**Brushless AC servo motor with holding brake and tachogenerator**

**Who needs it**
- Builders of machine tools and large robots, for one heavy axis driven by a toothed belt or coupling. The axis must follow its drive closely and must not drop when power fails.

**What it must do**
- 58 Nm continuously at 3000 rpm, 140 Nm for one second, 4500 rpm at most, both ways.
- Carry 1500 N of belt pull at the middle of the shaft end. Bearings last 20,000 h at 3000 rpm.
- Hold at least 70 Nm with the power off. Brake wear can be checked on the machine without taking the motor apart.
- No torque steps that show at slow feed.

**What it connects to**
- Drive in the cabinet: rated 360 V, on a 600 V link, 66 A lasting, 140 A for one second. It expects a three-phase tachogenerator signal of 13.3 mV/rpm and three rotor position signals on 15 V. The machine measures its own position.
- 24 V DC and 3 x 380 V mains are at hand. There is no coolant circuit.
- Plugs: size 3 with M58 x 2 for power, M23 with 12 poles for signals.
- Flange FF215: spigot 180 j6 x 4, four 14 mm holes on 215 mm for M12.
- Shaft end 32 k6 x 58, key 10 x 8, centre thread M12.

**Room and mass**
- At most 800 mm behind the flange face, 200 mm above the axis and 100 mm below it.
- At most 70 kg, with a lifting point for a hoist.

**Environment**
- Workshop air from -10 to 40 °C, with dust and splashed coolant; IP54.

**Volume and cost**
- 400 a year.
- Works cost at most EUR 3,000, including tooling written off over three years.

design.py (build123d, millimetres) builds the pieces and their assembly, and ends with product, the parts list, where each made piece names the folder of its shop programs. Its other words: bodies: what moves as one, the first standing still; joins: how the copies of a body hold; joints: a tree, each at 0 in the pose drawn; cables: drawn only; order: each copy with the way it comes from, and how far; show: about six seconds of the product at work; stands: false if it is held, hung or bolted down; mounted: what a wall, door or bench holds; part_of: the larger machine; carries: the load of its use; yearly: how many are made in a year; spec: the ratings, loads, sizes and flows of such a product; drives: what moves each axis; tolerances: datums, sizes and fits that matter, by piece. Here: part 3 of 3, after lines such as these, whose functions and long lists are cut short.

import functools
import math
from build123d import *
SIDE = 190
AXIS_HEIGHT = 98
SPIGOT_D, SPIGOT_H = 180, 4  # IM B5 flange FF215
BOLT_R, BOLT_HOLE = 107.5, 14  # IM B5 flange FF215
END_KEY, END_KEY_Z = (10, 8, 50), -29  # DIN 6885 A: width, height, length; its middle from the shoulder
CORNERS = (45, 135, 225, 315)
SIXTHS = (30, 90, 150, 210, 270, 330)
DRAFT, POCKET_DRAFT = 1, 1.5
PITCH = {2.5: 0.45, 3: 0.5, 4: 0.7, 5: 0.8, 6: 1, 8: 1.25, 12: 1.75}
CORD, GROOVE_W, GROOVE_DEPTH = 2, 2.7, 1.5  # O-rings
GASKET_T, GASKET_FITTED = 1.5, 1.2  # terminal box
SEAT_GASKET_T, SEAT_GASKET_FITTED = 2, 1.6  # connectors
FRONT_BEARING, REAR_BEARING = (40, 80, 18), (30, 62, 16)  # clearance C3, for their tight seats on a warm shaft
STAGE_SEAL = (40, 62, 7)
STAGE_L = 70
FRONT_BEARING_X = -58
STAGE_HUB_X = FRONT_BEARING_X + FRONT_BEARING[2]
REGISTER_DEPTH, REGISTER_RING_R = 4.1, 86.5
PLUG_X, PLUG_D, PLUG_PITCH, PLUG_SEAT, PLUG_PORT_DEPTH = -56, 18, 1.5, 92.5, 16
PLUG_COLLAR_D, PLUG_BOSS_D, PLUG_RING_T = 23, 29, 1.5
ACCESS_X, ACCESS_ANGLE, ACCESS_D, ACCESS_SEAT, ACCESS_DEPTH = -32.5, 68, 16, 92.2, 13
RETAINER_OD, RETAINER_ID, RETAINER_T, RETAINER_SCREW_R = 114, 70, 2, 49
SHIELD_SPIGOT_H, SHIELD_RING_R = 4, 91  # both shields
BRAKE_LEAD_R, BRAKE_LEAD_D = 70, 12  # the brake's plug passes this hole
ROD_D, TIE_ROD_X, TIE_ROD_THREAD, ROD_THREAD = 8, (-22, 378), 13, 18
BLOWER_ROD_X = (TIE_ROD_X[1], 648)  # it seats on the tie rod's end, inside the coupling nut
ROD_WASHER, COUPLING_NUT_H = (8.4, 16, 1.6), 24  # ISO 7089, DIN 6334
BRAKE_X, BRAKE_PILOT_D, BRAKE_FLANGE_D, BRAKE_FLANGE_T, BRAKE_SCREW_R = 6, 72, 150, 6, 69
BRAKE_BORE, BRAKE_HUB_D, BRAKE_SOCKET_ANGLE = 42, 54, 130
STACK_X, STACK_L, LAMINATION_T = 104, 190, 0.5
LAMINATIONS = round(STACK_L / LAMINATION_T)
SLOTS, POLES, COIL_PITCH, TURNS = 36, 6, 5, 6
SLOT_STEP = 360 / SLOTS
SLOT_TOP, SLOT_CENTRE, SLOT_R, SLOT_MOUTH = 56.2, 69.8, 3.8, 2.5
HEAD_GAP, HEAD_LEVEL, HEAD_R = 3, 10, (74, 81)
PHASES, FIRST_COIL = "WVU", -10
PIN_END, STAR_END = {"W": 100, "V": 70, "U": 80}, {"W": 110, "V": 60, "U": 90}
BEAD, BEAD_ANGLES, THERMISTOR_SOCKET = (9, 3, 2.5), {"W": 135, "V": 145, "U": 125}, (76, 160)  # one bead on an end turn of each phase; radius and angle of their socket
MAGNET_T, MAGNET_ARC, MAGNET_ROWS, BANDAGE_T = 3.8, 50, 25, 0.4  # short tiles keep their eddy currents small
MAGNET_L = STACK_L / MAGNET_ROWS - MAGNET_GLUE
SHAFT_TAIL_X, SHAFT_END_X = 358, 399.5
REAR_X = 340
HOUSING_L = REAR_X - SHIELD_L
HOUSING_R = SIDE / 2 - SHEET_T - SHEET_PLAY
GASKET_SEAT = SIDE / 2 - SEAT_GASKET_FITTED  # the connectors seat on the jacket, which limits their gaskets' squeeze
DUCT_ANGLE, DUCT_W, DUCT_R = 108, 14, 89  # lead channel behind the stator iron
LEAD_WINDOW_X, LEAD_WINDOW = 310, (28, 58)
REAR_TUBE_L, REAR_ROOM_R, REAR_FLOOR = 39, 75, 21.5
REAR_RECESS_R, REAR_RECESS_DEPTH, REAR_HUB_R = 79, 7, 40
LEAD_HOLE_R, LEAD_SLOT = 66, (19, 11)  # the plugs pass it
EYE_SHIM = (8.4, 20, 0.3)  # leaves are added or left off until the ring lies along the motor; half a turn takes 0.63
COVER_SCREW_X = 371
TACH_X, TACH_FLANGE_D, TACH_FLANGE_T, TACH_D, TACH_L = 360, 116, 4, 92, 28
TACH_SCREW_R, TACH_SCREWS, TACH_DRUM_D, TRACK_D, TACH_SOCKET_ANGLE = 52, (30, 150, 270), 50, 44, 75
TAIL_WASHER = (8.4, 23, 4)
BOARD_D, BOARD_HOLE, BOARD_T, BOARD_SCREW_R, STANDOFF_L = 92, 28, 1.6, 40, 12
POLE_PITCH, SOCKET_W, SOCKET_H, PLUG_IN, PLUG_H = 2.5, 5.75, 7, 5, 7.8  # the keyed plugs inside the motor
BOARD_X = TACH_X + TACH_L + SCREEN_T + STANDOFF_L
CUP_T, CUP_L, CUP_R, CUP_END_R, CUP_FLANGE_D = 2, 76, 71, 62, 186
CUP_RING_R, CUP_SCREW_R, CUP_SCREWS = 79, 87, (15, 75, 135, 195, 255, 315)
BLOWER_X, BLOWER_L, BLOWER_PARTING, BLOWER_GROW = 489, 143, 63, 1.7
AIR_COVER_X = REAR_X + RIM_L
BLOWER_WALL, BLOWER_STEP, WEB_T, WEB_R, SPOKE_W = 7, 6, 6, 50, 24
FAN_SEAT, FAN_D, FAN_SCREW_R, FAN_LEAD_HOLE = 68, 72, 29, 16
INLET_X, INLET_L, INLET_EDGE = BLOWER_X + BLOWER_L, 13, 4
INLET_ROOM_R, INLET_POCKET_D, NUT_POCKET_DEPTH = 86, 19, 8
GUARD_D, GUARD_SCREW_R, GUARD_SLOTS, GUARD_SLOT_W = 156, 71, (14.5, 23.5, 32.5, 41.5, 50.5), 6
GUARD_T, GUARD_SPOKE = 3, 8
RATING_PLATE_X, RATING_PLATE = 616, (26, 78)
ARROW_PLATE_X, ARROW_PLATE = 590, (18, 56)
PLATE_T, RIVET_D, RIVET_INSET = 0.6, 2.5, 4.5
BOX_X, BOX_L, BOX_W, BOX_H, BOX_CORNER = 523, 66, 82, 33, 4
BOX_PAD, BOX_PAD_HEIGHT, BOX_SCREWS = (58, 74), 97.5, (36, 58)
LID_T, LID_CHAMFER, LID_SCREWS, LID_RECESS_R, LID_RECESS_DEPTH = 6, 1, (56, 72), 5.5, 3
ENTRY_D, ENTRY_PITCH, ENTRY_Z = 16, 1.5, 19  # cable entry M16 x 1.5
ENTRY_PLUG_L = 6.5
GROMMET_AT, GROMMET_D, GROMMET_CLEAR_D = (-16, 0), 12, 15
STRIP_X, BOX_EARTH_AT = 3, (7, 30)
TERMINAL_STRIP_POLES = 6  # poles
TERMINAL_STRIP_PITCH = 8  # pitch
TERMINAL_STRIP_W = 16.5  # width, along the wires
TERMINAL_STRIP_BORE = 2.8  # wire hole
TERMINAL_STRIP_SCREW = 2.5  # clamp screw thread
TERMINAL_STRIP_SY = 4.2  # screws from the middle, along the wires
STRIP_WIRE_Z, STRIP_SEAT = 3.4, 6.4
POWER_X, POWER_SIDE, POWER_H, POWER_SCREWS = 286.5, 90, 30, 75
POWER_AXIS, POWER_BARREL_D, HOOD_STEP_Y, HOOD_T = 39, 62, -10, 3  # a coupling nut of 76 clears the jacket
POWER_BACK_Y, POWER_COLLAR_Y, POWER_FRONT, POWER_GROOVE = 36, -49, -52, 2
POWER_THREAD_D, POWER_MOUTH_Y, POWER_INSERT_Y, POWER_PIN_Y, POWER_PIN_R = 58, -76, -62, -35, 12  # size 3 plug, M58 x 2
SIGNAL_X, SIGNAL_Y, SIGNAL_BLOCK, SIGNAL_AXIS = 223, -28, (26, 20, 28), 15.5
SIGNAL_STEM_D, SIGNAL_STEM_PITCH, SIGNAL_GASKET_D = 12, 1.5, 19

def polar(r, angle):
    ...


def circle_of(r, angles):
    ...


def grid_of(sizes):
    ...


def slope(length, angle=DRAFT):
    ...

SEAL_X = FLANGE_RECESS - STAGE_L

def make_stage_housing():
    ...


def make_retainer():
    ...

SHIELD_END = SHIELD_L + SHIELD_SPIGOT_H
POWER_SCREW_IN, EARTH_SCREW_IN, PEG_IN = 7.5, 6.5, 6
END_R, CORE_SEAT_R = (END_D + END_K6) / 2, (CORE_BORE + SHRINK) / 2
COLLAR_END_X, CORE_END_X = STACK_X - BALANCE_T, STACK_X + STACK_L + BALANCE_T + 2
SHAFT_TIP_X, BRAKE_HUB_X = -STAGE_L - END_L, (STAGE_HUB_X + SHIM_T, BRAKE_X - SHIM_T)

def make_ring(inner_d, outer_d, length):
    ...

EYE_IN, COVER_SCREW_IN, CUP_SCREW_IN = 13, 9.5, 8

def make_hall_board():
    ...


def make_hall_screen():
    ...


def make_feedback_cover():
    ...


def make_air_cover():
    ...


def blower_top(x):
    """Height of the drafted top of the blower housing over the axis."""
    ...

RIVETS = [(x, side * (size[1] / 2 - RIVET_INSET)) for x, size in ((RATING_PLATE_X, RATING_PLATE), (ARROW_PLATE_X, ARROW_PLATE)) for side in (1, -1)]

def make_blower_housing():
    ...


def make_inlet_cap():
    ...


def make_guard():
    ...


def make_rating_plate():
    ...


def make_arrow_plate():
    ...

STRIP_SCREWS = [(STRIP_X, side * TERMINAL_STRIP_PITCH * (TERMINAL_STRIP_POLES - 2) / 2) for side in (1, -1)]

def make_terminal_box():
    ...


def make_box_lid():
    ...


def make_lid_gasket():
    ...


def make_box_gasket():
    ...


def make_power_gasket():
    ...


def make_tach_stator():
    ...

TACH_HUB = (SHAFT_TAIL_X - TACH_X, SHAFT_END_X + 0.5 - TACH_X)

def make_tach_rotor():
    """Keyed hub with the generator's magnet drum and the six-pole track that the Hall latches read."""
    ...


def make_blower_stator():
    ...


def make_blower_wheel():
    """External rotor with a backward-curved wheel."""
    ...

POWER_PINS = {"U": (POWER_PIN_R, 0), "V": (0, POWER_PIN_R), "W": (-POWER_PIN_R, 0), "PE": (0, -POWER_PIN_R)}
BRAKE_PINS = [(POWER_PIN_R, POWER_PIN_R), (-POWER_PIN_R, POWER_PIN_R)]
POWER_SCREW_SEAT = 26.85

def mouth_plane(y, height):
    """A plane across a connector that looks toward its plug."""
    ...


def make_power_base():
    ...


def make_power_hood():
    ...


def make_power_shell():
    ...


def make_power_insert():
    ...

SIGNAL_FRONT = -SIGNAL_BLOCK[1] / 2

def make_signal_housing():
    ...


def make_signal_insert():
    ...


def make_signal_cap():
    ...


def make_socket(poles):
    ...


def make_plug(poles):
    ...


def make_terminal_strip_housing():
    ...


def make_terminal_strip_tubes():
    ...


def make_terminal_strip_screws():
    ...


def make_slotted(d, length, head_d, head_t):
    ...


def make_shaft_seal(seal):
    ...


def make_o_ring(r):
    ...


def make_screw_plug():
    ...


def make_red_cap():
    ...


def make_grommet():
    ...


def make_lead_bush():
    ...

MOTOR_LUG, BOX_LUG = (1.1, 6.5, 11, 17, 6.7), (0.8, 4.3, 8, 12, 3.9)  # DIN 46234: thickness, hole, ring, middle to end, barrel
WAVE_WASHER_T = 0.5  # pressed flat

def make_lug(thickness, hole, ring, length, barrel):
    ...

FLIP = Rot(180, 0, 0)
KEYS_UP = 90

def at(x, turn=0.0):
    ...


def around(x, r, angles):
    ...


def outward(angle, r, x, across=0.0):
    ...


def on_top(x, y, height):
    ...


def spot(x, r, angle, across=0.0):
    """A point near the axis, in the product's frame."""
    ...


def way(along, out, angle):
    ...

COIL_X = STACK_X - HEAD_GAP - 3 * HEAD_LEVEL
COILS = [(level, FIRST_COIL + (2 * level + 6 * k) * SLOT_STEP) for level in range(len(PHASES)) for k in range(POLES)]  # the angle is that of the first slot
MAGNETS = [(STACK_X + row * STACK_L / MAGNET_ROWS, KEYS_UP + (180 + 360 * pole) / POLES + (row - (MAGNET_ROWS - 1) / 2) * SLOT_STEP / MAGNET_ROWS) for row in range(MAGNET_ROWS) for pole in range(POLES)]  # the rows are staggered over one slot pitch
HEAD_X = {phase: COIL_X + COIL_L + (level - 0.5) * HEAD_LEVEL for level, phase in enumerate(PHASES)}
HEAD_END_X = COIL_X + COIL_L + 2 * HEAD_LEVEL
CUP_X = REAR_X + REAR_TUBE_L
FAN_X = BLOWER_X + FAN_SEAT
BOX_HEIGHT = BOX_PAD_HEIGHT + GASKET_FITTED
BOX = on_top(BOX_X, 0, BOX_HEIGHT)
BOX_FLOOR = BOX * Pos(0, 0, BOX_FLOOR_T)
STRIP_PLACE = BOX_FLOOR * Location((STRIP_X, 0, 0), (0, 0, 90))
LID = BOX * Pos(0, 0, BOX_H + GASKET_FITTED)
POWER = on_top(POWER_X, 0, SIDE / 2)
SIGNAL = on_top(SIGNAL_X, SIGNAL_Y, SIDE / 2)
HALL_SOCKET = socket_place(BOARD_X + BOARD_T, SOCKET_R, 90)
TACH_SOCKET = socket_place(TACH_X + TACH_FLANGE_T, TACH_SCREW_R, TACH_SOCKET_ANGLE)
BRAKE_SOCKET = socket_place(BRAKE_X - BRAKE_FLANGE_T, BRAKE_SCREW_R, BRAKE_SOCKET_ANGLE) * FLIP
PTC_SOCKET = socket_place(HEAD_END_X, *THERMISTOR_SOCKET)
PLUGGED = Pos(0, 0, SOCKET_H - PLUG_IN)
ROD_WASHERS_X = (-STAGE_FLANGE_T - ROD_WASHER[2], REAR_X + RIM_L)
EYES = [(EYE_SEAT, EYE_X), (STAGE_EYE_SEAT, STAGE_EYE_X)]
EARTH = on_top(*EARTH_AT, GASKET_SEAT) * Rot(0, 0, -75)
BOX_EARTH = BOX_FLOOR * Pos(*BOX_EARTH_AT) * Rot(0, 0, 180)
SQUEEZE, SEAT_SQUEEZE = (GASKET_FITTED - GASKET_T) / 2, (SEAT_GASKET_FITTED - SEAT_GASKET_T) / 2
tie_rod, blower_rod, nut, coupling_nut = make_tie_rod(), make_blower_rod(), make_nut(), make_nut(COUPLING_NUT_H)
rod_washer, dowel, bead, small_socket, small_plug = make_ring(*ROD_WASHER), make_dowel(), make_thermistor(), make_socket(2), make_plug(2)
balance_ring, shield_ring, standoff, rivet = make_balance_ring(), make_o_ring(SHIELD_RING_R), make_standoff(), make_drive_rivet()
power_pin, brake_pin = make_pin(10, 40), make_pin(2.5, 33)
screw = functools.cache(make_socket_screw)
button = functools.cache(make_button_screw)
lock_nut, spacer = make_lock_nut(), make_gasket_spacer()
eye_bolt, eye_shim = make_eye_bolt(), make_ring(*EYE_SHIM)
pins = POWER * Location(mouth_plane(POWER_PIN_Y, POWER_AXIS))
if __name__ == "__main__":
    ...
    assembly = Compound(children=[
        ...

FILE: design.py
        at(REAR_X + REAR_FLOOR, DUCT_ANGLE) * Pos(LEAD_HOLE_R, 0) * make_lead_bush(),  # Lead bush-1
        *[p * tie_rod for p in around(TIE_ROD_X[0], BOLT_R, CORNERS)],  # Tie rod
        *[p * rod_washer for x in ROD_WASHERS_X for p in around(x, BOLT_R, CORNERS)],  # Rod washer
        *[p * coupling_nut for p in around(ROD_WASHERS_X[1] + ROD_WASHER[2], BOLT_R, CORNERS)],  # Motor nut
        *[outward(180, r, x) * eye_shim for r, x in EYES],  # Eye shim
        *[outward(180, r + EYE_SHIM[2], x) * Rot(0, 0, 90) * eye_bolt for r, x in EYES],  # Eye bolt

        at(TACH_X) * make_tach_stator(),  # Tacho stator-1
        at(TACH_X, KEYS_UP) * make_tach_rotor(),  # Tacho rotor-1
        TACH_SOCKET * make_socket(4),  # Tacho socket-1
        TACH_SOCKET * PLUGGED * make_plug(4),  # Tacho plug-1
        *[p * screw(4, 12) for p in around(TACH_X + TACH_FLANGE_T, TACH_SCREW_R, TACH_SCREWS)],  # Tacho screw
        at(TACH_X + TACH_HUB[1]) * make_ring(*TAIL_WASHER),  # Tail washer-1
        at(TACH_X + TACH_HUB[1] + TAIL_WASHER[2]) * screw(8, 20),  # Tail screw-1
        at(TACH_X + TACH_L) * make_hall_screen(),  # Hall screen-1
        *[p * standoff for p in around(BOARD_X - STANDOFF_L, BOARD_SCREW_R, TACH_SCREWS)],  # Standoff
        at(BOARD_X) * make_hall_board(),  # Hall board-1
        *[p * screw(3, 6) for p in around(BOARD_X + BOARD_T, BOARD_SCREW_R, TACH_SCREWS)],  # Board screw
        HALL_SOCKET * make_socket(5),  # Hall socket-1
        HALL_SOCKET * PLUGGED * make_plug(5),  # Hall plug-1
        at(CUP_X - GROOVE_DEPTH / 2) * make_o_ring(CUP_RING_R),  # Cover O-ring-1
        at(CUP_X) * make_feedback_cover(),  # Feedback cover-1
        *[p * screw(4, 10) for p in around(CUP_X + CUP_T, CUP_SCREW_R, CUP_SCREWS)],  # Feedback cover screw

        on_top(SIGNAL_X, SIGNAL_Y, GASKET_SEAT + SEAT_SQUEEZE) * make_ring(SIGNAL_STEM_D + 0.2, SIGNAL_GASKET_D, SEAT_GASKET_T),  # Signal gasket-1
        SIGNAL * make_signal_housing(),  # Signal connector-1
        SIGNAL * Location(mouth_plane(SIGNAL_FRONT - 2, SIGNAL_AXIS)) * make_signal_insert(),  # Signal insert-1
        SIGNAL * Location(mouth_plane(SIGNAL_FRONT - 8, SIGNAL_AXIS)) * make_signal_cap(),  # Signal cap-1
        EARTH * make_lug(*MOTOR_LUG),  # Earth lug-1
        EARTH * Pos(0, 0, MOTOR_LUG[0]) * make_ring(6.4, 12, WAVE_WASHER_T),  # Earth washer-1
        EARTH * Pos(0, 0, MOTOR_LUG[0] + WAVE_WASHER_T) * screw(6, 8),  # Earth screw-1
        on_top(POWER_X, 0, GASKET_SEAT + SEAT_SQUEEZE) * make_power_gasket(),  # Power gasket-1
        POWER * make_power_base(),  # Power connector base-1
        POWER * make_power_hood(),  # Power connector hood-1
        POWER * Location(mouth_plane(POWER_FRONT, POWER_AXIS)) * make_power_shell(),  # Power connector shell-1
        POWER * Location(mouth_plane(POWER_INSERT_Y, POWER_AXIS)) * make_power_insert(),  # Power connector insert-1
        *[pins * Pos(*p) * power_pin for p in POWER_PINS.values()],  # Power pin
        *[pins * Pos(*p) * brake_pin for p in BRAKE_PINS],  # Brake pin
        *[POWER * Pos(x, y, POWER_SCREW_SEAT) * screw(5, 35) for x, y in grid_of((POWER_SCREWS, POWER_SCREWS))],  # Connector screw
        *[POWER * Pos(side * POWER_SCREWS / 2, 0, POWER_H + 1) * button(5, 10) for side in (1, -1)],  # Hood screw

        at(AIR_COVER_X) * make_air_cover(),  # Air cover-1
        on_top(COVER_SCREW_X, 0, SIDE / 2) * make_ring(6.4, 12, 1.6),  # Air cover washer-1
        on_top(COVER_SCREW_X, 0, SIDE / 2 + 1.6) * screw(6, 12),  # Air cover screw-1
        *[p * blower_rod for p in around(BLOWER_ROD_X[0], BOLT_R, CORNERS)],  # Blower rod
        at(BLOWER_X) * make_blower_housing(),  # Blower housing-1
        at(FAN_X) * make_blower_stator(),  # Blower stator-1
        at(FAN_X) * make_blower_wheel(),  # Blower wheel-1
        *[p * FLIP * screw(4, 16) for p in around(BLOWER_X + BLOWER_PARTING - WEB_T / 2, FAN_SCREW_R, CORNERS)],  # Blower screw
        at(INLET_X) * make_inlet_cap(),  # Inlet cap-1
        *[p * lock_nut for p in around(INLET_X + INLET_L - NUT_POCKET_DEPTH, BOLT_R, CORNERS)],  # Blower nut
        at(INLET_X + INLET_L) * make_guard(),  # Guard-1
        *[p * button(4, 8) for p in around(INLET_X + INLET_L + GUARD_T, GUARD_SCREW_R, CORNERS)],  # Guard screw
        on_top(RATING_PLATE_X, 0, blower_top(RATING_PLATE_X)) * Rot(0, DRAFT, 0) * make_rating_plate(),  # Rating plate-1
        on_top(ARROW_PLATE_X, 0, blower_top(ARROW_PLATE_X)) * Rot(0, DRAFT, 0) * make_arrow_plate(),  # Arrow plate-1
        *[on_top(x, y, blower_top(x) + PLATE_T + 0.02) * rivet for x, y in RIVETS],  # Drive rivet

        on_top(BOX_X, 0, BOX_PAD_HEIGHT + SQUEEZE) * make_box_gasket(),  # Box gasket-1
        *[BOX * Pos(*p, z) * spacer for screws, z in ((BOX_SCREWS, -GASKET_FITTED), (LID_SCREWS, BOX_H)) for p in grid_of(screws)],  # Gasket spacer
        BOX * make_terminal_box(),  # Terminal box-1
        *[BOX_FLOOR * Pos(*p) * screw(4, 12) for p in grid_of(BOX_SCREWS)],  # Box screw
        BOX * Pos(*GROMMET_AT) * make_grommet(),  # Grommet-1
        STRIP_PLACE * make_terminal_strip_housing(),  # Terminal strip housing-1
        STRIP_PLACE * make_terminal_strip_tubes(),  # Terminal strip tubes-1
        STRIP_PLACE * make_terminal_strip_screws(),  # Terminal strip screws-1
        *[BOX_FLOOR * Pos(*p, STRIP_SEAT) * screw(2.5, 10) for p in STRIP_SCREWS],  # Strip screw
        BOX_EARTH * make_lug(*BOX_LUG),  # Box earth lug-1
        BOX_EARTH * Pos(0, 0, BOX_LUG[0]) * make_ring(4.3, 9, WAVE_WASHER_T),  # Box earth washer-1
        BOX_EARTH * Pos(0, 0, BOX_LUG[0] + WAVE_WASHER_T) * screw(4, 6),  # Box earth screw-1
        BOX * Location(mouth_plane(-BOX_W / 2, ENTRY_Z)) * make_ring(ENTRY_D + 0.2, 20, PLUG_RING_T),  # Entry ring-1
        BOX * Location(mouth_plane(-BOX_W / 2 - PLUG_RING_T, ENTRY_Z)) * make_slotted(ENTRY_D, ENTRY_PLUG_L, 21, 2.5),  # Entry plug-1
        BOX * Pos(0, 0, BOX_H + SQUEEZE) * make_lid_gasket(),  # Lid gasket-1
        LID * make_box_lid(),  # Box lid-1
        *[LID * Pos(*p, LID_T - LID_RECESS_DEPTH) * screw(4, 12) for p in grid_of(LID_SCREWS)],  # Lid screw

        at(0) * make_stage_housing(),  # Stage housing-1
        at(STAGE_HUB_X) * make_retainer(),  # Retainer-1
        *[p * button(5, 10) for p in around(STAGE_HUB_X + RETAINER_T, RETAINER_SCREW_R, SIXTHS)],  # Retainer screw
        at(SEAL_X) * make_shaft_seal(STAGE_SEAL),  # Output seal-1
        at(-SPIGOT_H - GROOVE_DEPTH / 2) * make_o_ring(REGISTER_RING_R),  # Stage O-ring-1
        *[p * FLIP * nut for p in around(ROD_WASHERS_X[0], BOLT_R, CORNERS)],  # Stage nut
        outward(90, PLUG_SEAT, PLUG_X) * make_ring(PLUG_D + 0.2, 22, PLUG_RING_T),  # Plug ring-1
        outward(90, PLUG_SEAT + PLUG_RING_T, PLUG_X) * make_screw_plug(),  # Grease plug-1
        outward(ACCESS_ANGLE, ACCESS_SEAT, ACCESS_X) * make_red_cap(),  # Red cap-1
    ])

# ---------------------------------------------------------------- product

GREY = "#4a4b52 paint"
FRONT, REAR, UP, DOWN, NEAR, FAR = [-1, 0, 0], [1, 0, 0], [0, 0, 1], [0, 0, -1], [0, -1, 0], [0, 1, 0]


def copies(name, count):
    return [f"{name}-{k + 1}" for k in range(count)]


def made(folder, material, finish, **more):
    return {"folder": folder, "material": material, "finish": finish, **more}


def bought(name, material, finish, grams, **more):
    return {"bought": name, "material": material, "finish": finish, "grams": grams, **more}


def standard(name, finish="blackened steel"):
    return {"bought": name, "finish": finish}


def thread(male, d, start, end, pitch=None):
    return {"male": male, "d": d, "pitch": pitch or PITCH[d], "from": list(start), "to": list(end)}


def rod_threads(ends, first):
    length = ends[1] - ends[0]
    return [thread(True, ROD_D, (0, 0, 0), (0, 0, first)), thread(True, ROD_D, (0, 0, length), (0, 0, length - ROD_THREAD))]


def clamp_threads(male, top):
    poles = [pole(k) for k in range(TERMINAL_STRIP_POLES)]
    return [thread(male, TERMINAL_STRIP_SCREW, (x, y, STRIP_WIRE_Z + TERMINAL_STRIP_BORE / 2), (x, y, top)) for x in poles for y in (-TERMINAL_STRIP_SY, TERMINAL_STRIP_SY)]


def put(names, side=None, travel=0, **more):
    return {"put": [names] if isinstance(names, str) else names, **({"from": side, "travel": travel} if side else {}), **more}


def cable(d, colour, *points):
    return {"d": d, "finish": f"{colour} rubber", "through": [["frame", list(p), list(direction)] for p, direction in points]}


def duct(x, across):
    return spot(x, DUCT_R - 2, DUCT_ANGLE, across)


def pin_end(pin):
    return [POWER_X + pin[0], POWER_PIN_Y, AXIS_HEIGHT + SIDE / 2 + POWER_AXIS + pin[1]]


def plug_end(socket):
    return (socket * PLUGGED * Pos(0, 0, PLUG_H)).position


def phase_lead(phase, colour):
    """From the phase's pin end, up through the window and in a loop to its crimped pin, so that the hood can lie beside the base."""
    start = spot(HEAD_X[phase], HEAD_R[1], PIN_END[phase] + (PIN_END[phase] - STAR_END[phase]) / 5)
    end = pin_end(POWER_PINS[phase])
    middle = [(start[0] + end[0]) / 2 + (POWER_X - end[0]) / 3, start[1] / 2 + 10, AXIS_HEIGHT + SIDE / 2 + POWER_H / 2]
    return cable(5, colour, (start, UP), (middle, [(end[0] - start[0]) / 50, 0, 1]), (end, NEAR))


def coil_link(phase, angle):
    """From one coil of a phase to the next, which starts at this angle, across the gap between their ends."""
    r = sum(HEAD_R) / 2
    return cable(3.2, "#b5652b", (spot(HEAD_X[phase], r, angle - SLOT_STEP + 2.4), way(0, 1, angle + 85)), (spot(HEAD_X[phase], r, angle - 2.4), way(0, 1, angle + 85)))


def star_link(phase):
    """From the phase's star end to that of U."""
    first, second, r = STAR_END[phase], STAR_END["U"], SLOT_CENTRE - 4
    middle, rise = (first + second) / 2, slope(r, abs(second - first) / 2)
    return cable(3.2, "white", (spot(HEAD_X[phase] + HEAD_LEVEL / 2, r, first), REAR), (spot(HEAD_END_X - 2, r, first), REAR),
                 (spot(HEAD_END_X + rise - 2, r - 2, middle), way(0, second - first, middle + 90)), (spot(HEAD_END_X, r, second), FRONT))


def bead_end(phase, across):
    return spot(HEAD_X[phase] + BEAD[0] / 2, HEAD_R[0] - BEAD[2] / 2, BEAD_ANGLES[phase], across)


def bead_link(first, second):
    """Joins two beads in series, over the coil ends."""
    middle, r = (BEAD_ANGLES[first] + BEAD_ANGLES[second]) / 2, HEAD_R[0] - 2
    return cable(1, "yellow", (bead_end(first, 0.6), REAR), (spot(HEAD_END_X + 1, r, BEAD_ANGLES[first], 0.6), REAR), (spot(HEAD_END_X + 6, r, middle), way(0, 1, middle + 90)),
                 (spot(HEAD_END_X + 1, r, BEAD_ANGLES[second], -0.6), FRONT), (bead_end(second, -0.6), FRONT))

def bead_lead(phase, across, r):
    """From an end of the row of beads to its pin in the socket."""
    angle, middle = THERMISTOR_SOCKET[1], (BEAD_ANGLES[phase] + THERMISTOR_SOCKET[1]) / 2
    return cable(1, "blue", (bead_end(phase, across), REAR), (spot(HEAD_END_X + 1, HEAD_R[0] - 2, BEAD_ANGLES[phase], across), REAR), (spot(HEAD_END_X + 6, r, middle), way(0, 1, middle + 90)),
                 ((PTC_SOCKET * Pos(2 * across, -SOCKET_W / 2, 1)).position, way(0, 1, angle)))


def brake_lead(across, side, pin, colour):
    """From the brake's plug through the notch and the front shield, along the channel and up to its pin."""
    end, middle, r = pin_end(pin), (BRAKE_SOCKET_ANGLE + DUCT_ANGLE) / 2, BRAKE_LEAD_R + side * POLE_PITCH / 2
    start = plug_end(BRAKE_SOCKET * Pos(side * POLE_PITCH / 2, 0))
    return cable(2, colour, (start, FRONT), (spot(start.X - 11, r, middle), way(0, 1, middle - 90)), (spot(start.X, r, DUCT_ANGLE), REAR), (spot(SHIELD_END - 14, r, DUCT_ANGLE), REAR),
                 (spot(SHIELD_END + 4, r + 3, DUCT_ANGLE, across / 2), way(1, 0.5, DUCT_ANGLE)), (duct(SHIELD_END + 30, across), REAR), (duct(LEAD_WINDOW_X - 12, across), REAR),
                 ([LEAD_WINDOW_X - 3, -20, AXIS_HEIGHT + HOUSING_R], UP), ([end[0], end[1] + 16, end[2] - 14], UP), (end, NEAR))


def from_signal_connector(across):
    """Down through the connector's stem and along the channel behind the stator iron."""
    _, y, z = duct(0, across)
    top = AXIS_HEIGHT + SIDE / 2
    return [([SIGNAL_X, SIGNAL_Y + SIGNAL_FRONT - 2, top + SIGNAL_AXIS], FAR), ([SIGNAL_X, y, top + 5], DOWN), ([SIGNAL_X, y, z + 8], DOWN), (duct(SIGNAL_X + 7, across), REAR), (duct(HEAD_END_X - 1, across), REAR)]


def through_rear_shield(across, offset):
    return [*from_signal_connector(across), (spot(REAR_X - 2, REAR_RECESS_R - 2.5, DUCT_ANGLE, (across + offset) / 2), way(1, -1.5, DUCT_ANGLE)),
            (spot(REAR_X + 10, LEAD_HOLE_R, DUCT_ANGLE, offset), REAR), (spot(REAR_X + REAR_FLOOR, LEAD_HOLE_R, DUCT_ANGLE, offset), REAR)]


def in_box(x, y, z):
    return list((BOX_FLOOR * Pos(x, y, z)).position)


def pole(k):
    return TERMINAL_STRIP_PITCH * (k - (TERMINAL_STRIP_POLES - 1) / 2)


def blower_lead(k):
    """Up from the grommet, round a loop toward the front wall, and straight into its terminal."""
    x, y = GROMMET_AT[0], pole(k)
    return cable(1.3, ("black", "blue", "brown")[k % 3], (in_box(x, y / 12, 2), UP), (in_box(x, y / 5, 9), [0, y / 30, 1]), (in_box(x - 5, y / 2, 14), [-1, y / 12, 0]), (in_box(x - 10, 0.85 * y, 9), [0, y / 30, -1]),
                 (in_box(x - 4, y, STRIP_WIRE_Z), REAR), (in_box(STRIP_X - TERMINAL_STRIP_W / 2 + 2, y, STRIP_WIRE_Z), REAR))


def star_bridge(k):
    """Joins two of the blower's three winding ends on the mains side of the strip."""
    x, z = STRIP_X + TERMINAL_STRIP_W / 2, STRIP_WIRE_Z + 1.3 * (k - 0.5)
    return cable(1.3, "white", (in_box(x - 2, pole(k), z), REAR), (in_box(x + 1, pole(k), z), REAR), (in_box(x + 5, pole(k + 0.5), z), FAR), (in_box(x + 1, pole(k + 1), z), FRONT), (in_box(x - 2, pole(k + 1), z), FRONT))


BRAKE = "permanent-magnet holding brake 24 V DC 31 W, 80 Nm, gap 0.4"
TACHO = "brushless three-phase tachogenerator 13.3 mV/rpm with six-pole position track"
BLOWER = "external-rotor blower motor with 160 mm radial wheel, 3 x 220/380 V, 0.3/0.17 A, 70 W, 2700 rpm"
POWER_CONNECTOR = "angled power connector size 3, M58 x 2, 4 x 150 A + 2 x 12 A, 630 V"
SOCKET, PLUG = "socket, {} poles, pitch 2.5, keyed, 3 A, 180 C", "cable plug, {} poles, pitch 2.5, keyed, 3 A, 180 C"
SIGNAL_CONNECTOR = "angled signal connector M23, 12 poles, rotatable on its stem"
STRIP = "terminal strip, 6 poles, 2.5 mm2, 450 V, 24 A"
STATOR_STACK, ROTOR_STACK = copies("Stator lamination", LAMINATIONS), copies("Rotor lamination", LAMINATIONS)
COIL_COPIES, MAGNET_COPIES = copies("Coil", len(COILS)), copies("Magnet", len(MAGNETS))
COIL_IN_SLOT = {(round(a / SLOT_STEP) + side) % SLOTS: name for name, (_, a) in zip(COIL_COPIES, COILS) for side in (0, COIL_PITCH)}
BEAD_COILS = [COIL_COPIES[k] for phase in PHASES for k, (level, a) in enumerate(COILS) if PHASES[level] == phase and a < BEAD_ANGLES[phase] < a + COIL_PITCH * SLOT_STEP]
SOCKET_COIL = next(name for name, (level, a) in zip(COIL_COPIES, COILS) if PHASES[level] == "U" and a < THERMISTOR_SOCKET[1] < a + COIL_PITCH * SLOT_STEP)

product = {
    "name": "Fan-cooled brushless servo motor, 58 Nm at 3000 rpm",
    "yearly": 400,
    "pieces": {
        "Stator housing": made("stator_housing", "aluminium 6063-T6", GREY),
        "Stator lamination": made("stator_lamination", "electrical steel M400-50A", "bright steel"),
        "Stator key": made("stator_key", "steel C45", "bright steel"),
        "Stator ring": made("stator_ring", "spring steel", "blackened steel", flexible=True),
        "Slot liner": bought("slot liner, folded from aramid-polyester-aramid laminate 0.5, class F", "aramid and PET laminate", "#e8e0c8 plastic", 4.3),
        "Slot wedge": bought("slot wedge, folded from aramid-polyester-aramid laminate 0.5, class F", "aramid and PET laminate", "#e8e0c8 plastic", 1.4),
        "Coil": bought(f"enamelled copper wire 1.25 mm, class F, motor stator coil of {TURNS} turns, 6 in hand, ends taped", "copper", "copper", 250),
        "Thermistor": bought("bead of a PTC thermistor triplet 155 C, DIN 44082", "ceramic", "blue plastic", 0.2),
        "Thermistor socket": bought(SOCKET.format(2), "PPS-GF40", "white plastic", 0.3),
        "Thermistor plug": bought(PLUG.format(2), "PPS-GF40", "white plastic", 0.3),
        "Jacket": made("jacket", "steel DC01", GREY),
        "Jacket screw": bought("slotted screw with large flat head M6x6", "steel", GREY, 7, threads=[thread(True, 6, (0, 0, 0), (0, 0, -PEG_IN))]),
        "Label": made("label", "PET", "#d9cc8f plastic"),

        "Shaft": made("shaft", "alloy steel 42CrMo4", "bright steel"),
        "Balance ring": made("balance_ring", "steel C45", "bright steel"),
        "Rotor lamination": made("rotor_lamination", "electrical steel M400-50A", "bright steel"),
        "Magnet": bought(f"SmCo rotor magnet tile, grade Sm2Co17 30, Br 1.12 T, R50 x {MAGNET_T} x {MAGNET_L:g}, 50 degrees", "samarium cobalt", "nickel", 10.8),
        "Bandage": bought("resin-bonded glass fibre banding tape, two layers", "glass fibre", "#c9b777 plastic", 49),
        "Shaft key": bought("parallel key DIN6885 A 10 x 8 x 50, steel C45", "steel C45", "bright steel", 30),
        "Brake key": bought("parallel key DIN6885 A 12 x 8 x 32, steel C45", "steel C45", "bright steel", 22),
        "Tacho key": bought("parallel key DIN6885 A 6 x 6 x 20, steel C45", "steel C45", "bright steel", 5),

        "Front shield": made("front_shield", "aluminium A356", GREY),
        "Dowel": bought("hardened dowel pin 5 m6 x 14, steel, ISO 8734", "hardened steel, 60 HRC", "ground steel", 2.2),
        "Brake body": bought(BRAKE, "steel", "zinc steel", 2400),
        "Brake armature": bought(BRAKE, "steel", "blackened steel", 1000),
        "Brake screw": standard("ISO4762 M6x16"),
        "Brake socket": bought(BRAKE, "PPS-GF40", "white plastic", 0.3),
        "Brake plug": bought(PLUG.format(2), "PPS-GF40", "white plastic", 0.3),
        "Collar shim": bought("shim ring 42 x 52 x 1, steel, DIN 988", "steel strip, cold rolled", "bright steel", 5.8),  # a pack of leaves from 0.1 to 0.5
        "Bearing shim": bought("shim ring 40 x 50 x 1, steel, DIN 988", "steel strip, cold rolled", "bright steel", 5.5),  # the same
        "Front bearing inner ring": bought("deep-groove ball bearing 6208-2RS C3, 40 x 80 x 18, grease rated 20000 h at 3000 rpm and 85 C", "bearing steel 100Cr6", "bright steel", 190),
        "Front bearing outer ring": bought("deep-groove ball bearing 6208-2RS C3, 40 x 80 x 18, grease rated 20000 h at 3000 rpm and 85 C", "bearing steel 100Cr6", "bright steel", 180),
        "Front circlip": bought("shaft circlip DIN 471 40 x 1.75, groove 37.5 x 1.85", "spring steel", "blackened steel", 6, flexible=True),
        "Shield O-ring": {"bought": f"ORING {2 * SHIELD_RING_R - CORD}x{CORD}", "material": "rubber FKM", "finish": "black rubber"},

        "Rear bearing inner ring": bought("deep-groove ball bearing 6206-2Z C3, 30 x 62 x 16, grease rated 20000 h at 3000 rpm and 85 C", "bearing steel 100Cr6", "bright steel", 100),
        "Rear bearing outer ring": bought("deep-groove ball bearing 6206-2Z C3, 30 x 62 x 16, grease rated 20000 h at 3000 rpm and 85 C", "bearing steel 100Cr6", "bright steel", 100),
        "Rear circlip": bought("shaft circlip DIN 471 30 x 1.5, groove 28.6 x 1.6", "spring steel", "blackened steel", 3.3, flexible=True),
        "Wave spring": bought("wave spring washer for bearing 6206, 61.6 x 52.3 x 0.7, 120 N", "spring steel", "bright steel", 4.6),  # 5.5 high when free
        "Rear shield": made("rear_shield", "aluminium A356", GREY),
        "Lead bush": bought("oval rubber cable bush with a collar, for a 19 x 11 slot", "silicone", "black rubber", 1.4),
        "Tie rod": made("tie_rod", "alloy steel 42CrMo4", "blackened steel", threads=rod_threads(TIE_ROD_X, TIE_ROD_THREAD)),
        "Rod washer": standard("ISO7089 M8"),  # hardened, 300 HV
        "Motor nut": bought("hexagon coupling nut DIN6334 M8 x 24, class 10", "steel", "blackened steel", 19, threads=[thread(False, ROD_D, (0, 0, 0), (0, 0, COUPLING_NUT_H))]),
        "Eye shim": bought("shim ring 8.4 x 20 x 0.3, steel", "steel strip, cold rolled", "bright steel", 0.6),  # a pack of leaves from 0.1 up
        "Eye bolt": bought("eye bolt DIN580 M8, 140 kg, steel C15E", "forged steel C15E", GREY, 47, threads=[thread(True, 8, (0, 0, -EYE_IN), (0, 0, 0))]),

        "Tacho stator": bought(TACHO, "steel", "zinc steel", 650, threads=[thread(False, 3, (*p, TACH_L), (*p, TACH_L - 8)) for p in circle_of(BOARD_SCREW_R, TACH_SCREWS)]),
        "Tacho rotor": bought(TACHO, "steel", "blackened steel", 300),
        "Tacho socket": bought(TACHO, "PPS-GF40", "white plastic", 0.5),
        "Tacho plug": bought(PLUG.format(4), "PPS-GF40", "white plastic", 0.4),
        "Tacho screw": standard("ISO4762 M4x12"),
        "Tail washer": bought("heavy washer DIN6340 M8, 8.4 x 23 x 4, hardened", "steel", "blackened steel", 11),
        "Tail screw": standard("ISO4762 M8x20"),
        "Hall screen": made("hall_screen", "steel DC01", "zinc steel"),
        "Standoff": bought("hexagon standoff M3 x 12, male and female", "brass", "brass", 2.4, threads=[thread(True, 3, (0, 0, 0), (0, 0, -6)), thread(False, 3, (0, 0, STANDOFF_L), (0, 0, STANDOFF_L - 7))]),
        "Hall board": made("hall_board", "FR4", "green plastic"),
        "Board screw": standard("ISO4762 M3x6", "zinc steel"),
        "Hall socket": bought("board socket JST B5B-XH-A, 5 poles, keyed", "PA6", "white plastic", 0.6),
        "Hall plug": bought("cable plug JST XHP-5, 5 poles, keyed", "PA6", "white plastic", 0.5),
        "Cover O-ring": {"bought": f"ORING {2 * CUP_RING_R - CORD}x{CORD}", "material": "rubber FKM", "finish": "black rubber"},
        "Feedback cover": made("feedback_cover", "aluminium 3003-H14", "aluminium"),
        "Feedback cover screw": standard("ISO4762 M4x10"),

        "Signal gasket": bought("flat sealing ring 12.2 x 19 x 2, FKM", "rubber FKM", "black rubber", 0.6),
        "Signal connector": bought(SIGNAL_CONNECTOR, "zinc", GREY, 90, threads=[thread(True, SIGNAL_STEM_D, (0, 0, 0), (0, 0, -8), SIGNAL_STEM_PITCH)]),
        "Signal insert": bought(SIGNAL_CONNECTOR, "PBT-GF30 V0", "black plastic", 4),
        "Signal cap": bought("push-on dust cap for M23", "LDPE", "#9a9a9c plastic", 3),
        "Earth lug": bought("ring terminal DIN46234 M6, 10 mm2", "copper", "tin", 2.6),
        "Earth washer": standard("DIN137 M6", "zinc steel"),
        "Earth screw": standard("ISO4762 M6x8", "zinc steel"),
        "Power gasket": made("power_gasket", "rubber FKM", "black rubber"),
        "Power connector base": bought(POWER_CONNECTOR, "aluminium A380", GREY, 300, threads=[thread(False, 5, (side * POWER_SCREWS / 2, 0, POWER_H), (side * POWER_SCREWS / 2, 0, POWER_H - 10)) for side in (1, -1)]),
        "Power connector hood": bought(POWER_CONNECTOR, "aluminium A380", GREY, 100),
        "Power connector shell": bought(POWER_CONNECTOR, "brass", "nickel", 150),
        "Power connector insert": bought(POWER_CONNECTOR, "PA6-GF30 V0", "black plastic", 30),
        "Power pin": bought(POWER_CONNECTOR, "brass", "gold", 24),
        "Brake pin": bought(POWER_CONNECTOR, "brass", "gold", 1.4),
        "Connector screw": standard("ISO4762 M5x35"),
        "Hood screw": standard("ISO7380 M5x10"),

        "Air cover": made("air_cover", "steel DC01", GREY),
        "Air cover washer": standard("ISO7089 M6"),
        "Air cover screw": standard("ISO4762 M6x12"),
        "Blower rod": made("blower_rod", "steel C45", "blackened steel", threads=rod_threads(BLOWER_ROD_X, ROD_THREAD)),
        "Blower housing": made("blower_housing", "aluminium A356", GREY),
        "Blower stator": bought(BLOWER, "steel", "zinc steel", 600, threads=[thread(False, 4, (*p, 0), (*p, 9)) for p in circle_of(FAN_SCREW_R, CORNERS)]),
        "Blower wheel": bought(BLOWER, "PA6-GF30", "black plastic", 450),
        "Blower screw": standard("ISO4762 M4x16"),
        "Inlet cap": made("inlet_cap", "aluminium A356", GREY),
        "Blower nut": standard("ISO7040 M8"),  # 4 Nm, since they clamp through the air cover
        "Guard": made("guard", "steel DC01", GREY),
        "Guard screw": standard("ISO7380 M4x8"),
        "Rating plate": made("rating_plate", "aluminium 5052-H32", "aluminium"),
        "Arrow plate": made("arrow_plate", "aluminium 5052-H32", "black paint"),
        "Drive rivet": bought("round-head grooved pin ISO8746 2.5 x 5", "steel", "zinc steel", 0.3),

        "Box gasket": made("box_gasket", "rubber NBR", "black rubber"),
        "Gasket spacer": made("gasket_spacer", "steel DC01", "zinc steel"),
        "Terminal box": made("terminal_box", "aluminium 6061-T6", GREY),
        "Box screw": standard("ISO4762 M4x12", "zinc steel"),
        "Grommet": bought("sleeved rubber grommet for a 12 mm hole, 6 mm cable, 4 mm panel", "rubber", "black rubber", 1.7),
        "Terminal strip housing": bought(STRIP, "PA6", "white plastic", 5.3),
        "Terminal strip tubes": bought(STRIP, "brass", "brass", 5.8, threads=clamp_threads(False, 5.419)),
        "Terminal strip screws": bought(STRIP, "zinc steel", "zinc steel", 2.3, threads=clamp_threads(True, 9.75)),
        "Strip screw": standard("ISO4762 M2.5x10", "zinc steel"),
        "Box earth lug": bought("ring terminal DIN46234 M4, 2.5 mm2", "copper", "tin", 0.8),
        "Box earth washer": standard("DIN137 M4", "zinc steel"),
        "Box earth screw": standard("ISO4762 M4x6", "zinc steel"),
        "Entry ring": bought("sealing ring DIN7603 A 16 x 20 x 1.5, aluminium", "aluminium", GREY, 0.4),
        "Entry plug": bought("slotted blanking plug M16 x 1.5", "brass", GREY, 14, threads=[thread(True, ENTRY_D, (0, 0, 0), (0, 0, -ENTRY_PLUG_L), ENTRY_PITCH)]),  # gives way to the mains cable's gland
        "Lid gasket": made("lid_gasket", "rubber NBR", "black rubber"),
        "Box lid": made("box_lid", "aluminium 6061-T6", GREY),
        "Lid screw": standard("ISO4762 M4x12", GREY),

        "Stage housing": made("stage_housing", "aluminium A356", GREY),
        "Retainer": made("retainer", "steel DC01", "zinc steel"),
        "Retainer screw": standard("ISO7380 M5x10"),
        "Output seal": bought("rotary shaft seal 40 x 62 x 7, type A, FKM", "rubber FKM", "brown rubber", 26),
        "Stage O-ring": {"bought": f"ORING {2 * REGISTER_RING_R - CORD:g}x{CORD}", "material": "rubber NBR", "finish": "black rubber"},
        "Stage nut": standard("ISO4032 M8"),  # class 10
        "Plug ring": bought("sealing ring DIN7603 A 18 x 22 x 1.5, aluminium", "aluminium", "aluminium", 0.5),
        "Grease plug": bought("screw plug DIN908 M18x1.5, steel, hexagon socket 8", "mild steel S235", "zinc steel", 33, threads=[thread(True, PLUG_D, (0, 0, -2), (0, 0, -12), PLUG_PITCH)]),
        "Red cap": bought("soft sealing plug with a bead, for a 16 mm hole", "TPE", "#e8281e plastic", 1.2),
    },
    "bodies": {
        "frame": ["Stator housing-1"],
        "rotor": ["Shaft-1", *copies("Balance ring", 2), *ROTOR_STACK, *MAGNET_COPIES, "Bandage-1", "Shaft key-1", "Brake key-1", "Tacho key-1", "Brake armature-1", "Front bearing inner ring-1", "Front circlip-1",
                  "Rear bearing inner ring-1", "Rear circlip-1", "Tacho rotor-1", "Tail washer-1", "Tail screw-1", "Collar shim-1", "Bearing shim-1"],
        "blower wheel": ["Blower wheel-1"],
    },
    "joins": [
        *[[a, b, "glue"] for a, b in zip(STATOR_STACK, STATOR_STACK[1:])],  # bonding varnish
        *[[name, "Stator housing-1", "press"] for name in STATOR_STACK],  # shrunk in
        *[[f"{piece}-{k + 1}", COIL_IN_SLOT[k], "glue"] for piece in ("Slot liner", "Slot wedge") for k in range(SLOTS)],  # impregnating resin
        *[[f"Slot liner-{k + 1}", STATOR_STACK[LAMINATIONS // 2], "glue"] for k in range(SLOTS)],  # the resin bonds each liner to every sheet
        ["Stator key-1", "Stator housing-1", "glue"],  # retaining compound
        ["Stator ring-1", "Stator housing-1", "snap"],
        *[[name, coil, "glue"] for name, coil in zip((*copies("Thermistor", 3), "Thermistor socket-1"), (*BEAD_COILS, SOCKET_COIL))],  # laced in before the resin
        ["Dowel-1", "Front shield-1", "press"], ["Dowel-2", "Front shield-1", "press"], ["Dowel-3", "Rear shield-1", "press"],  # m6 in H7
        ["Label-1", "Jacket-1", "glue"],
        *[[name, "Shaft-1", "press"] for name in (*ROTOR_STACK, *copies("Balance ring", 2), "Shaft key-1", "Brake key-1", "Tacho key-1", "Front bearing inner ring-1", "Rear bearing inner ring-1")],
        *[[name, ROTOR_STACK[int((x + STACK_L / MAGNET_ROWS / 2 - STACK_X) / LAMINATION_T)], "glue"] for name, (x, _) in zip(MAGNET_COPIES, MAGNETS)],  # each tile is bonded to all the sheets under it
        *[[name, "Bandage-1", "glue"] for name in MAGNET_COPIES],
        ["Tail screw-1", "Shaft-1", "glue"],  # thread locker; the stage nuts and the screws inside the motor get it too
        ["Output seal-1", "Stage housing-1", "press"],  # its rubber case is 0.3 over this nominal size
        ["Red cap-1", "Stage housing-1", "snap"],
        ["Lead bush-1", "Rear shield-1", "press"],
        ["Signal cap-1", "Signal connector-1", "press"],
        ["Hall socket-1", "Hall board-1", "solder"],
        ["Brake socket-1", "Brake body-1", "glue"], ["Tacho socket-1", "Tacho stator-1", "glue"],  # potted on with their windings
        *[[f"{unit} plug-1", f"{unit} socket-1", "press"] for unit in ("Hall", "Tacho", "Brake", "Thermistor")],  # the contacts and two locking ramps hold each
        *[[name, "Blower housing-1", "press"] for name in copies("Drive rivet", len(RIVETS))],
    ],
    "joints": [
        {"name": "shaft", "type": "hinge", "on": "frame", "moves": "rotor", "at": [FRONT_BEARING_X + FRONT_BEARING[2] / 2, 0, AXIS_HEIGHT], "axis": REAR},
        {"name": "blower", "type": "hinge", "on": "frame", "moves": "blower wheel", "at": [FAN_X + 30, 0, AXIS_HEIGHT], "axis": FRONT},  # clockwise, seen from the inlet, so that the blades trail
    ],
    # 2 x 36 turns x 0.70 T x 0.19 m x 0.11 m = 1.05 Nm/A: 58 Nm at 55 A, 70 Nm at 66 A, and 330 V at 3000 rpm.
    # For a second it bears 140 A, which gives 140 Nm with 5% lost to saturation: 19 A/mm2 warm the winding by 2.5 K, and 340 kA/m are a quarter of what weakens the magnets.
    "drives": [
        {"joint": "shaft", "by": ["Coil-1", "Magnet-1"], "rated": 58, "peak": 140, "speed": 4500 * 6, "brake": True},  # all coils and magnets drive
        {"joint": "blower", "by": ["Blower stator-1", "Blower wheel-1"], "rated": 0.15, "peak": 0.25, "speed": 2700 * 6},
    ],
    # Supplies, all from the cabinet, which also holds their fuses, the blower's overload breaker and the stop circuit:
    # - inverter on a 600 V link, 360 V, 66 A lasting and 140 A peak: power pins U, V, W (150 A), three 10 mm2 leads to the winding, six coils in series a phase, in star with V reversed; PE pin to the housing's earth screw
    # - brake relay, 24 V DC, 1.3 A: the two small power pins, two 0.75 mm2 leads along the housing's channel to the brake's plug
    # - feedback supply, 15 V DC, 55 mA: signal connector, five-core lead (15 V, 0 V, three Hall signals) to the Hall board's plug
    # - tachogenerator, 40 V at 3000 rpm: four-core lead (three phases, star point) from its plug to the signal connector and the drive's speed input
    # - thermistors, one bead a phase, in series: two-core lead from their plug to the signal connector and the drive's trip input
    # - mains, 3 x 380 V, 0.17 A: entry of the terminal box, terminal strip (six winding ends, bridged in star) and earth screw, seven-core lead to the blower
    "cables": [
        phase_lead("U", "black"), phase_lead("V", "blue"), phase_lead("W", "brown"),
        cable(5, "#9ac43c", ((EARTH * Pos(MOTOR_LUG[3], 0, MOTOR_LUG[4] / 2 + 0.2)).position, (*polar(1, -75), 0)), (pin_end(POWER_PINS["PE"]), NEAR)),
        *[coil_link(PHASES[level], a) for level, a in COILS if a != max(PIN_END[PHASES[level]], STAR_END[PHASES[level]])],
        star_link("W"), star_link("V"),
        brake_lead(-5.8, -1, BRAKE_PINS[1], "red"), brake_lead(-3.7, 1, BRAKE_PINS[0], "blue"),
        bead_lead("U", -0.6, HEAD_R[0] - 9), bead_link("U", "W"), bead_link("W", "V"), bead_lead("V", 0.6, HEAD_R[0] - 6),
        cable(2, "white", *from_signal_connector(-1.5), (spot(HEAD_END_X + 7, HEAD_R[1] - 1, DUCT_ANGLE + 3), way(1, 1.5, DUCT_ANGLE + 140)),
              (spot(REAR_X + 4, HEAD_R[0], THERMISTOR_SOCKET[1] - 25), way(0, 1, THERMISTOR_SOCKET[1] + 65)), (spot(REAR_X + 4, HEAD_R[0] + 1, THERMISTOR_SOCKET[1] - 6), way(0, 1, THERMISTOR_SOCKET[1] + 84)), (plug_end(PTC_SOCKET), FRONT)),
        cable(3, "grey", *through_rear_shield(1.1, -1.7), (spot(plug_end(TACH_SOCKET).X, LEAD_HOLE_R - 1, DUCT_ANGLE, -1.7), REAR),
              (spot(plug_end(TACH_SOCKET).X + 15, LEAD_HOLE_R - 9, 92), way(0, 1, -20)), (plug_end(TACH_SOCKET), FRONT)),
        cable(3, "grey", *through_rear_shield(4.2, 1.7), (spot(BOARD_X + 11, LEAD_HOLE_R - 4, DUCT_ANGLE), REAR), (spot(BOARD_X + 26, 48, 101), way(0, -1, 128)), (plug_end(HALL_SOCKET), FRONT)),
        cable(6, "black", ([FAN_X, 0, AXIS_HEIGHT], FRONT), ([FAN_X - 14, 0, AXIS_HEIGHT], FRONT), ([BOX_X + GROMMET_AT[0], 0, AXIS_HEIGHT + 36], UP), ([BOX_X + GROMMET_AT[0], 0, AXIS_HEIGHT + BOX_HEIGHT - 16], UP), (in_box(*GROMMET_AT, 2), UP)),
        *[blower_lead(k) for k in range(TERMINAL_STRIP_POLES)], star_bridge(0), star_bridge(1),
        cable(1.3, "#9ac43c", (in_box(*GROMMET_AT, 2), UP), (in_box(GROMMET_AT[0] + 1, 3, 14), [0, 0.5, 1]), (in_box(GROMMET_AT[0] + 1, 15, 19), FAR), (in_box(GROMMET_AT[0] + 2, 27, 10), [0.3, 0.5, -1]),
              ((BOX_EARTH * Pos(BOX_LUG[3], 0, BOX_LUG[4] / 2 + 0.2)).position, REAR)),
    ],
    "order": [
        put("Stator housing-1"), put("Stator key-1", REAR, REAR_X - STACK_X + 5), put("Jacket-1", REAR, HOUSING_L + 5), put("Jacket screw-1", NEAR, 15),
        # The signal connector is screwed in empty. Its insert follows with the cores crimped on; they and the brake's leads are laid in the open channel, and get their plugs.
        put("Signal gasket-1", UP, 10), put("Signal connector-1", UP, 15), put("Signal insert-1", NEAR, 25),
        {"group": "stator", "steps": [
            put(STATOR_STACK[0]), *[put(name, REAR, 5) for name in STATOR_STACK[1:]],
            put(copies("Slot liner", SLOTS), REAR, STACK_L + 10),
            *[put(name, in_place="wound") for name in COIL_COPIES],
            put(copies("Slot wedge", SLOTS), REAR, STACK_L + 45),
            *[put(name, way(0, -1, BEAD_ANGLES[phase]), 25) for name, phase in zip(copies("Thermistor", 3), PHASES)], put("Thermistor socket-1", REAR, 10)]},
        put("@stator", REAR, REAR_X - COIL_X + 5), put("Stator ring-1", REAR, REAR_X - STACK_X - STACK_L + 5),  # the housing is at 130 C; sheets are added or left off to suit the groove
        put("Thermistor plug-1", REAR, 15), put("Signal cap-1", NEAR, 15), put("Label-1", NEAR, 5),
        {"group": "front shield", "steps": [put("Front shield-1"), put("Dowel-1", FRONT, 15), put("Dowel-2", REAR, 15), put("Shield O-ring-1", REAR, 15)]},
        put("@front shield", FRONT, 15),  # the brake's plug is drawn through its hole
        {"group": "rotor", "steps": [
            put("Shaft-1"), *[put(name, REAR, SHAFT_END_X - COLLAR_END_X + 5) for name in ("Balance ring-1", *ROTOR_STACK, "Balance ring-2")],
            *[put(name, way(0, 1, a), 15) for name, (_, a) in zip(MAGNET_COPIES, MAGNETS)],
            put("Bandage-1", in_place="wound"),  # the rotor is then balanced to G2.5, with half keys, by drilling the rims of its two rings as measured
            put("Collar shim-1", FRONT, BRAKE_X - SHAFT_TIP_X + 5), put("Brake key-1", UP, 15),
            put(["Rear bearing inner ring-1", "Rear bearing outer ring-1"], REAR, 70), put("Rear circlip-1", REAR, 50)]},
        put("@rotor", REAR, REAR_X - SHAFT_TIP_X + 5),  # a mandrel in each centre thread guides it until both bearings carry
        put(["Brake body-1", "Brake armature-1", "Brake socket-1"], FRONT, BRAKE_X - SHAFT_TIP_X + 10), put(copies("Brake screw", 6), FRONT, 60), put("Brake plug-1", FRONT, 40), put("Bearing shim-1", FRONT, 95),
        {"group": "front stage", "steps": [
            put("Stage housing-1"), put(["Front bearing inner ring-1", "Front bearing outer ring-1"], REAR, 65), put("Retainer-1", REAR, 45), put(copies("Retainer screw", 6), REAR, 55),
            put("Stage O-ring-1", REAR, 10), put("Plug ring-1", UP, 10), put("Grease plug-1", UP, 20)]},
        # The rear is still open, so the shaft's tail stands on the anvil; a sleeve presses on the inner ring, through the seal's bore.
        put("@front stage", FRONT, 5 - SHAFT_TIP_X), put("Front circlip-1", FRONT, 75),
        {"group": "rear shield", "steps": [put("Rear shield-1"), put("Dowel-3", FRONT, 15), put("Wave spring-1", FRONT, 25), put("Shield O-ring-2", FRONT, 10), put("Lead bush-1", REAR, 40)]},
        put("@rear shield", REAR, 70),  # the two feedback plugs pass its bush
        # Each rod is driven by its socket into the front nut, which the gripper holds; the coupling nut is then tightened from the rear.
        put(copies("Tie rod", 4), REAR, 400),
        *[put(name, path=[way(-14, 0, a), way(0, 30, a)]) for names in (copies("Rod washer", 8)[:4], copies("Stage nut", 4)) for name, a in zip(names, CORNERS)],
        put(copies("Rod washer", 8)[4:], REAR, 20), put(copies("Motor nut", 4), REAR, 20),
        put("Output seal-1", FRONT, 70), put("Shaft key-1", UP, 15),
        put("Tacho key-1", UP, 12), put(["Tacho stator-1", "Tacho rotor-1", "Tacho socket-1"], REAR, 50), put(copies("Tacho screw", 3), REAR, 50), put("Tacho plug-1", REAR, 30),
        put("Tail washer-1", REAR, 10), put("Tail screw-1", REAR, 30), put("Hall screen-1", REAR, 30), put(copies("Standoff", 3), REAR, 30),
        {"group": "Hall board", "steps": [put("Hall board-1"), put("Hall socket-1", REAR, 10)]},
        put("@Hall board", REAR, 20), put(copies("Board screw", 3), REAR, 20), put("Hall plug-1", REAR, 15),
        put("Earth lug-1", UP, 10), put("Earth washer-1", UP, 10), put("Earth screw-1", UP, 15), put("Power gasket-1", UP, 15),
        put("Power connector base-1", UP, 35), put(copies("Connector screw", 4), UP, 70),
        # The leads come up through the open base with their pins crimped on; these latch in the insert before the hood is closed.
        put(["Power connector hood-1", "Power connector shell-1", "Power connector insert-1", *copies("Power pin", 4), *copies("Brake pin", 2)], UP, 35), put(copies("Hood screw", 2), UP, 70),
        put("Cover O-ring-1", REAR, 40), put("Feedback cover-1", REAR, 40), put(copies("Feedback cover screw", 6), REAR, 90),
        put(copies("Blower rod", 4), REAR, 110), put("Air cover-1", REAR, 290), put("Air cover washer-1", UP, 10), put("Air cover screw-1", UP, 20),
        {"group": "blower", "steps": [
            put("Blower housing-1"), put(["Blower stator-1", "Blower wheel-1"], REAR, 80), put(copies("Blower screw", 4), FRONT, 90),
            put("Box gasket-1", UP, 10), put(copies("Gasket spacer", 8)[:4], UP, 10),
            {"group": "terminal box", "steps": [
                put("Terminal box-1"), put("Grommet-1", UP, 50), put([f"Terminal strip {part}-1" for part in ("housing", "tubes", "screws")], UP, 35), put(copies("Strip screw", 2), UP, 40),
                put("Box earth lug-1", UP, 35), put("Box earth washer-1", UP, 35), put("Box earth screw-1", UP, 40), put("Entry ring-1", NEAR, 8), put("Entry plug-1", NEAR, 12)]},
            put("@terminal box", UP, 20), put(copies("Box screw", 4), UP, 45), put("Lid gasket-1", UP, 10), put(copies("Gasket spacer", 8)[4:], UP, 10), put("Box lid-1", UP, 10), put(copies("Lid screw", 4), UP, 20),
            put(["Rating plate-1", "Arrow plate-1"], UP, 10), put(copies("Drive rivet", len(RIVETS)), UP, 10)]},
        put("@blower", REAR, 170), put("Inlet cap-1", REAR, 30), put(copies("Blower nut", 4), REAR, 15), put("Guard-1", REAR, 10), put(copies("Guard screw", 4), REAR, 12),
        put("Red cap-1", way(0, 1, ACCESS_ANGLE), 20), put(copies("Eye shim", 2), NEAR, 20), put(copies("Eye bolt", 2), NEAR, 20),  # the brake's gap is gauged before the cap goes in
    ],
    "show": [
        {"move": {"blower": 360}, "seconds": 0.8},
        {"move": {"shaft": 720, "blower": 1800}, "seconds": 2},
        {"move": {"shaft": -180, "blower": 2880}, "seconds": 1.5},
        {"move": {"shaft": -90, "blower": 3420}, "seconds": 0.8},
        {"move": {"shaft": 0, "blower": 3960}, "seconds": 0.8},
    ],
    "carries": [{"on": ["Shaft-1"], "newtons": 1500}],
    "tolerances": {  # the two faces that the machine fits, each about the middle of its band: spigot j6, shaft end k6
        "Stage housing": {"features": [{"at": [SPIGOT_D / 2, 0, -STAGE_L - SPIGOT_H / 2], "size": "js6"}]},
        "Shaft": {"features": [{"at": [-END_R, 0, END_KEY_Z - STAGE_L], "size": "js6"}]},
    },
    "stands": False,
    "mounted": ["Stage housing-1"],
    "part_of": "machine tool or robot axis",
    "spec": {"grams": 56700, "volts": 360, "watts": 18200, "ip": 54, "mates": [["Stage housing-1", "PCD 215"]],
             "loads": [{"joint": "shaft", "newton_metres": 140}, {"on": "Shaft-1", "newtons": 1500, "way": DOWN, "at": [END_KEY_Z - STAGE_L, 0, AXIS_HEIGHT]}]},
}
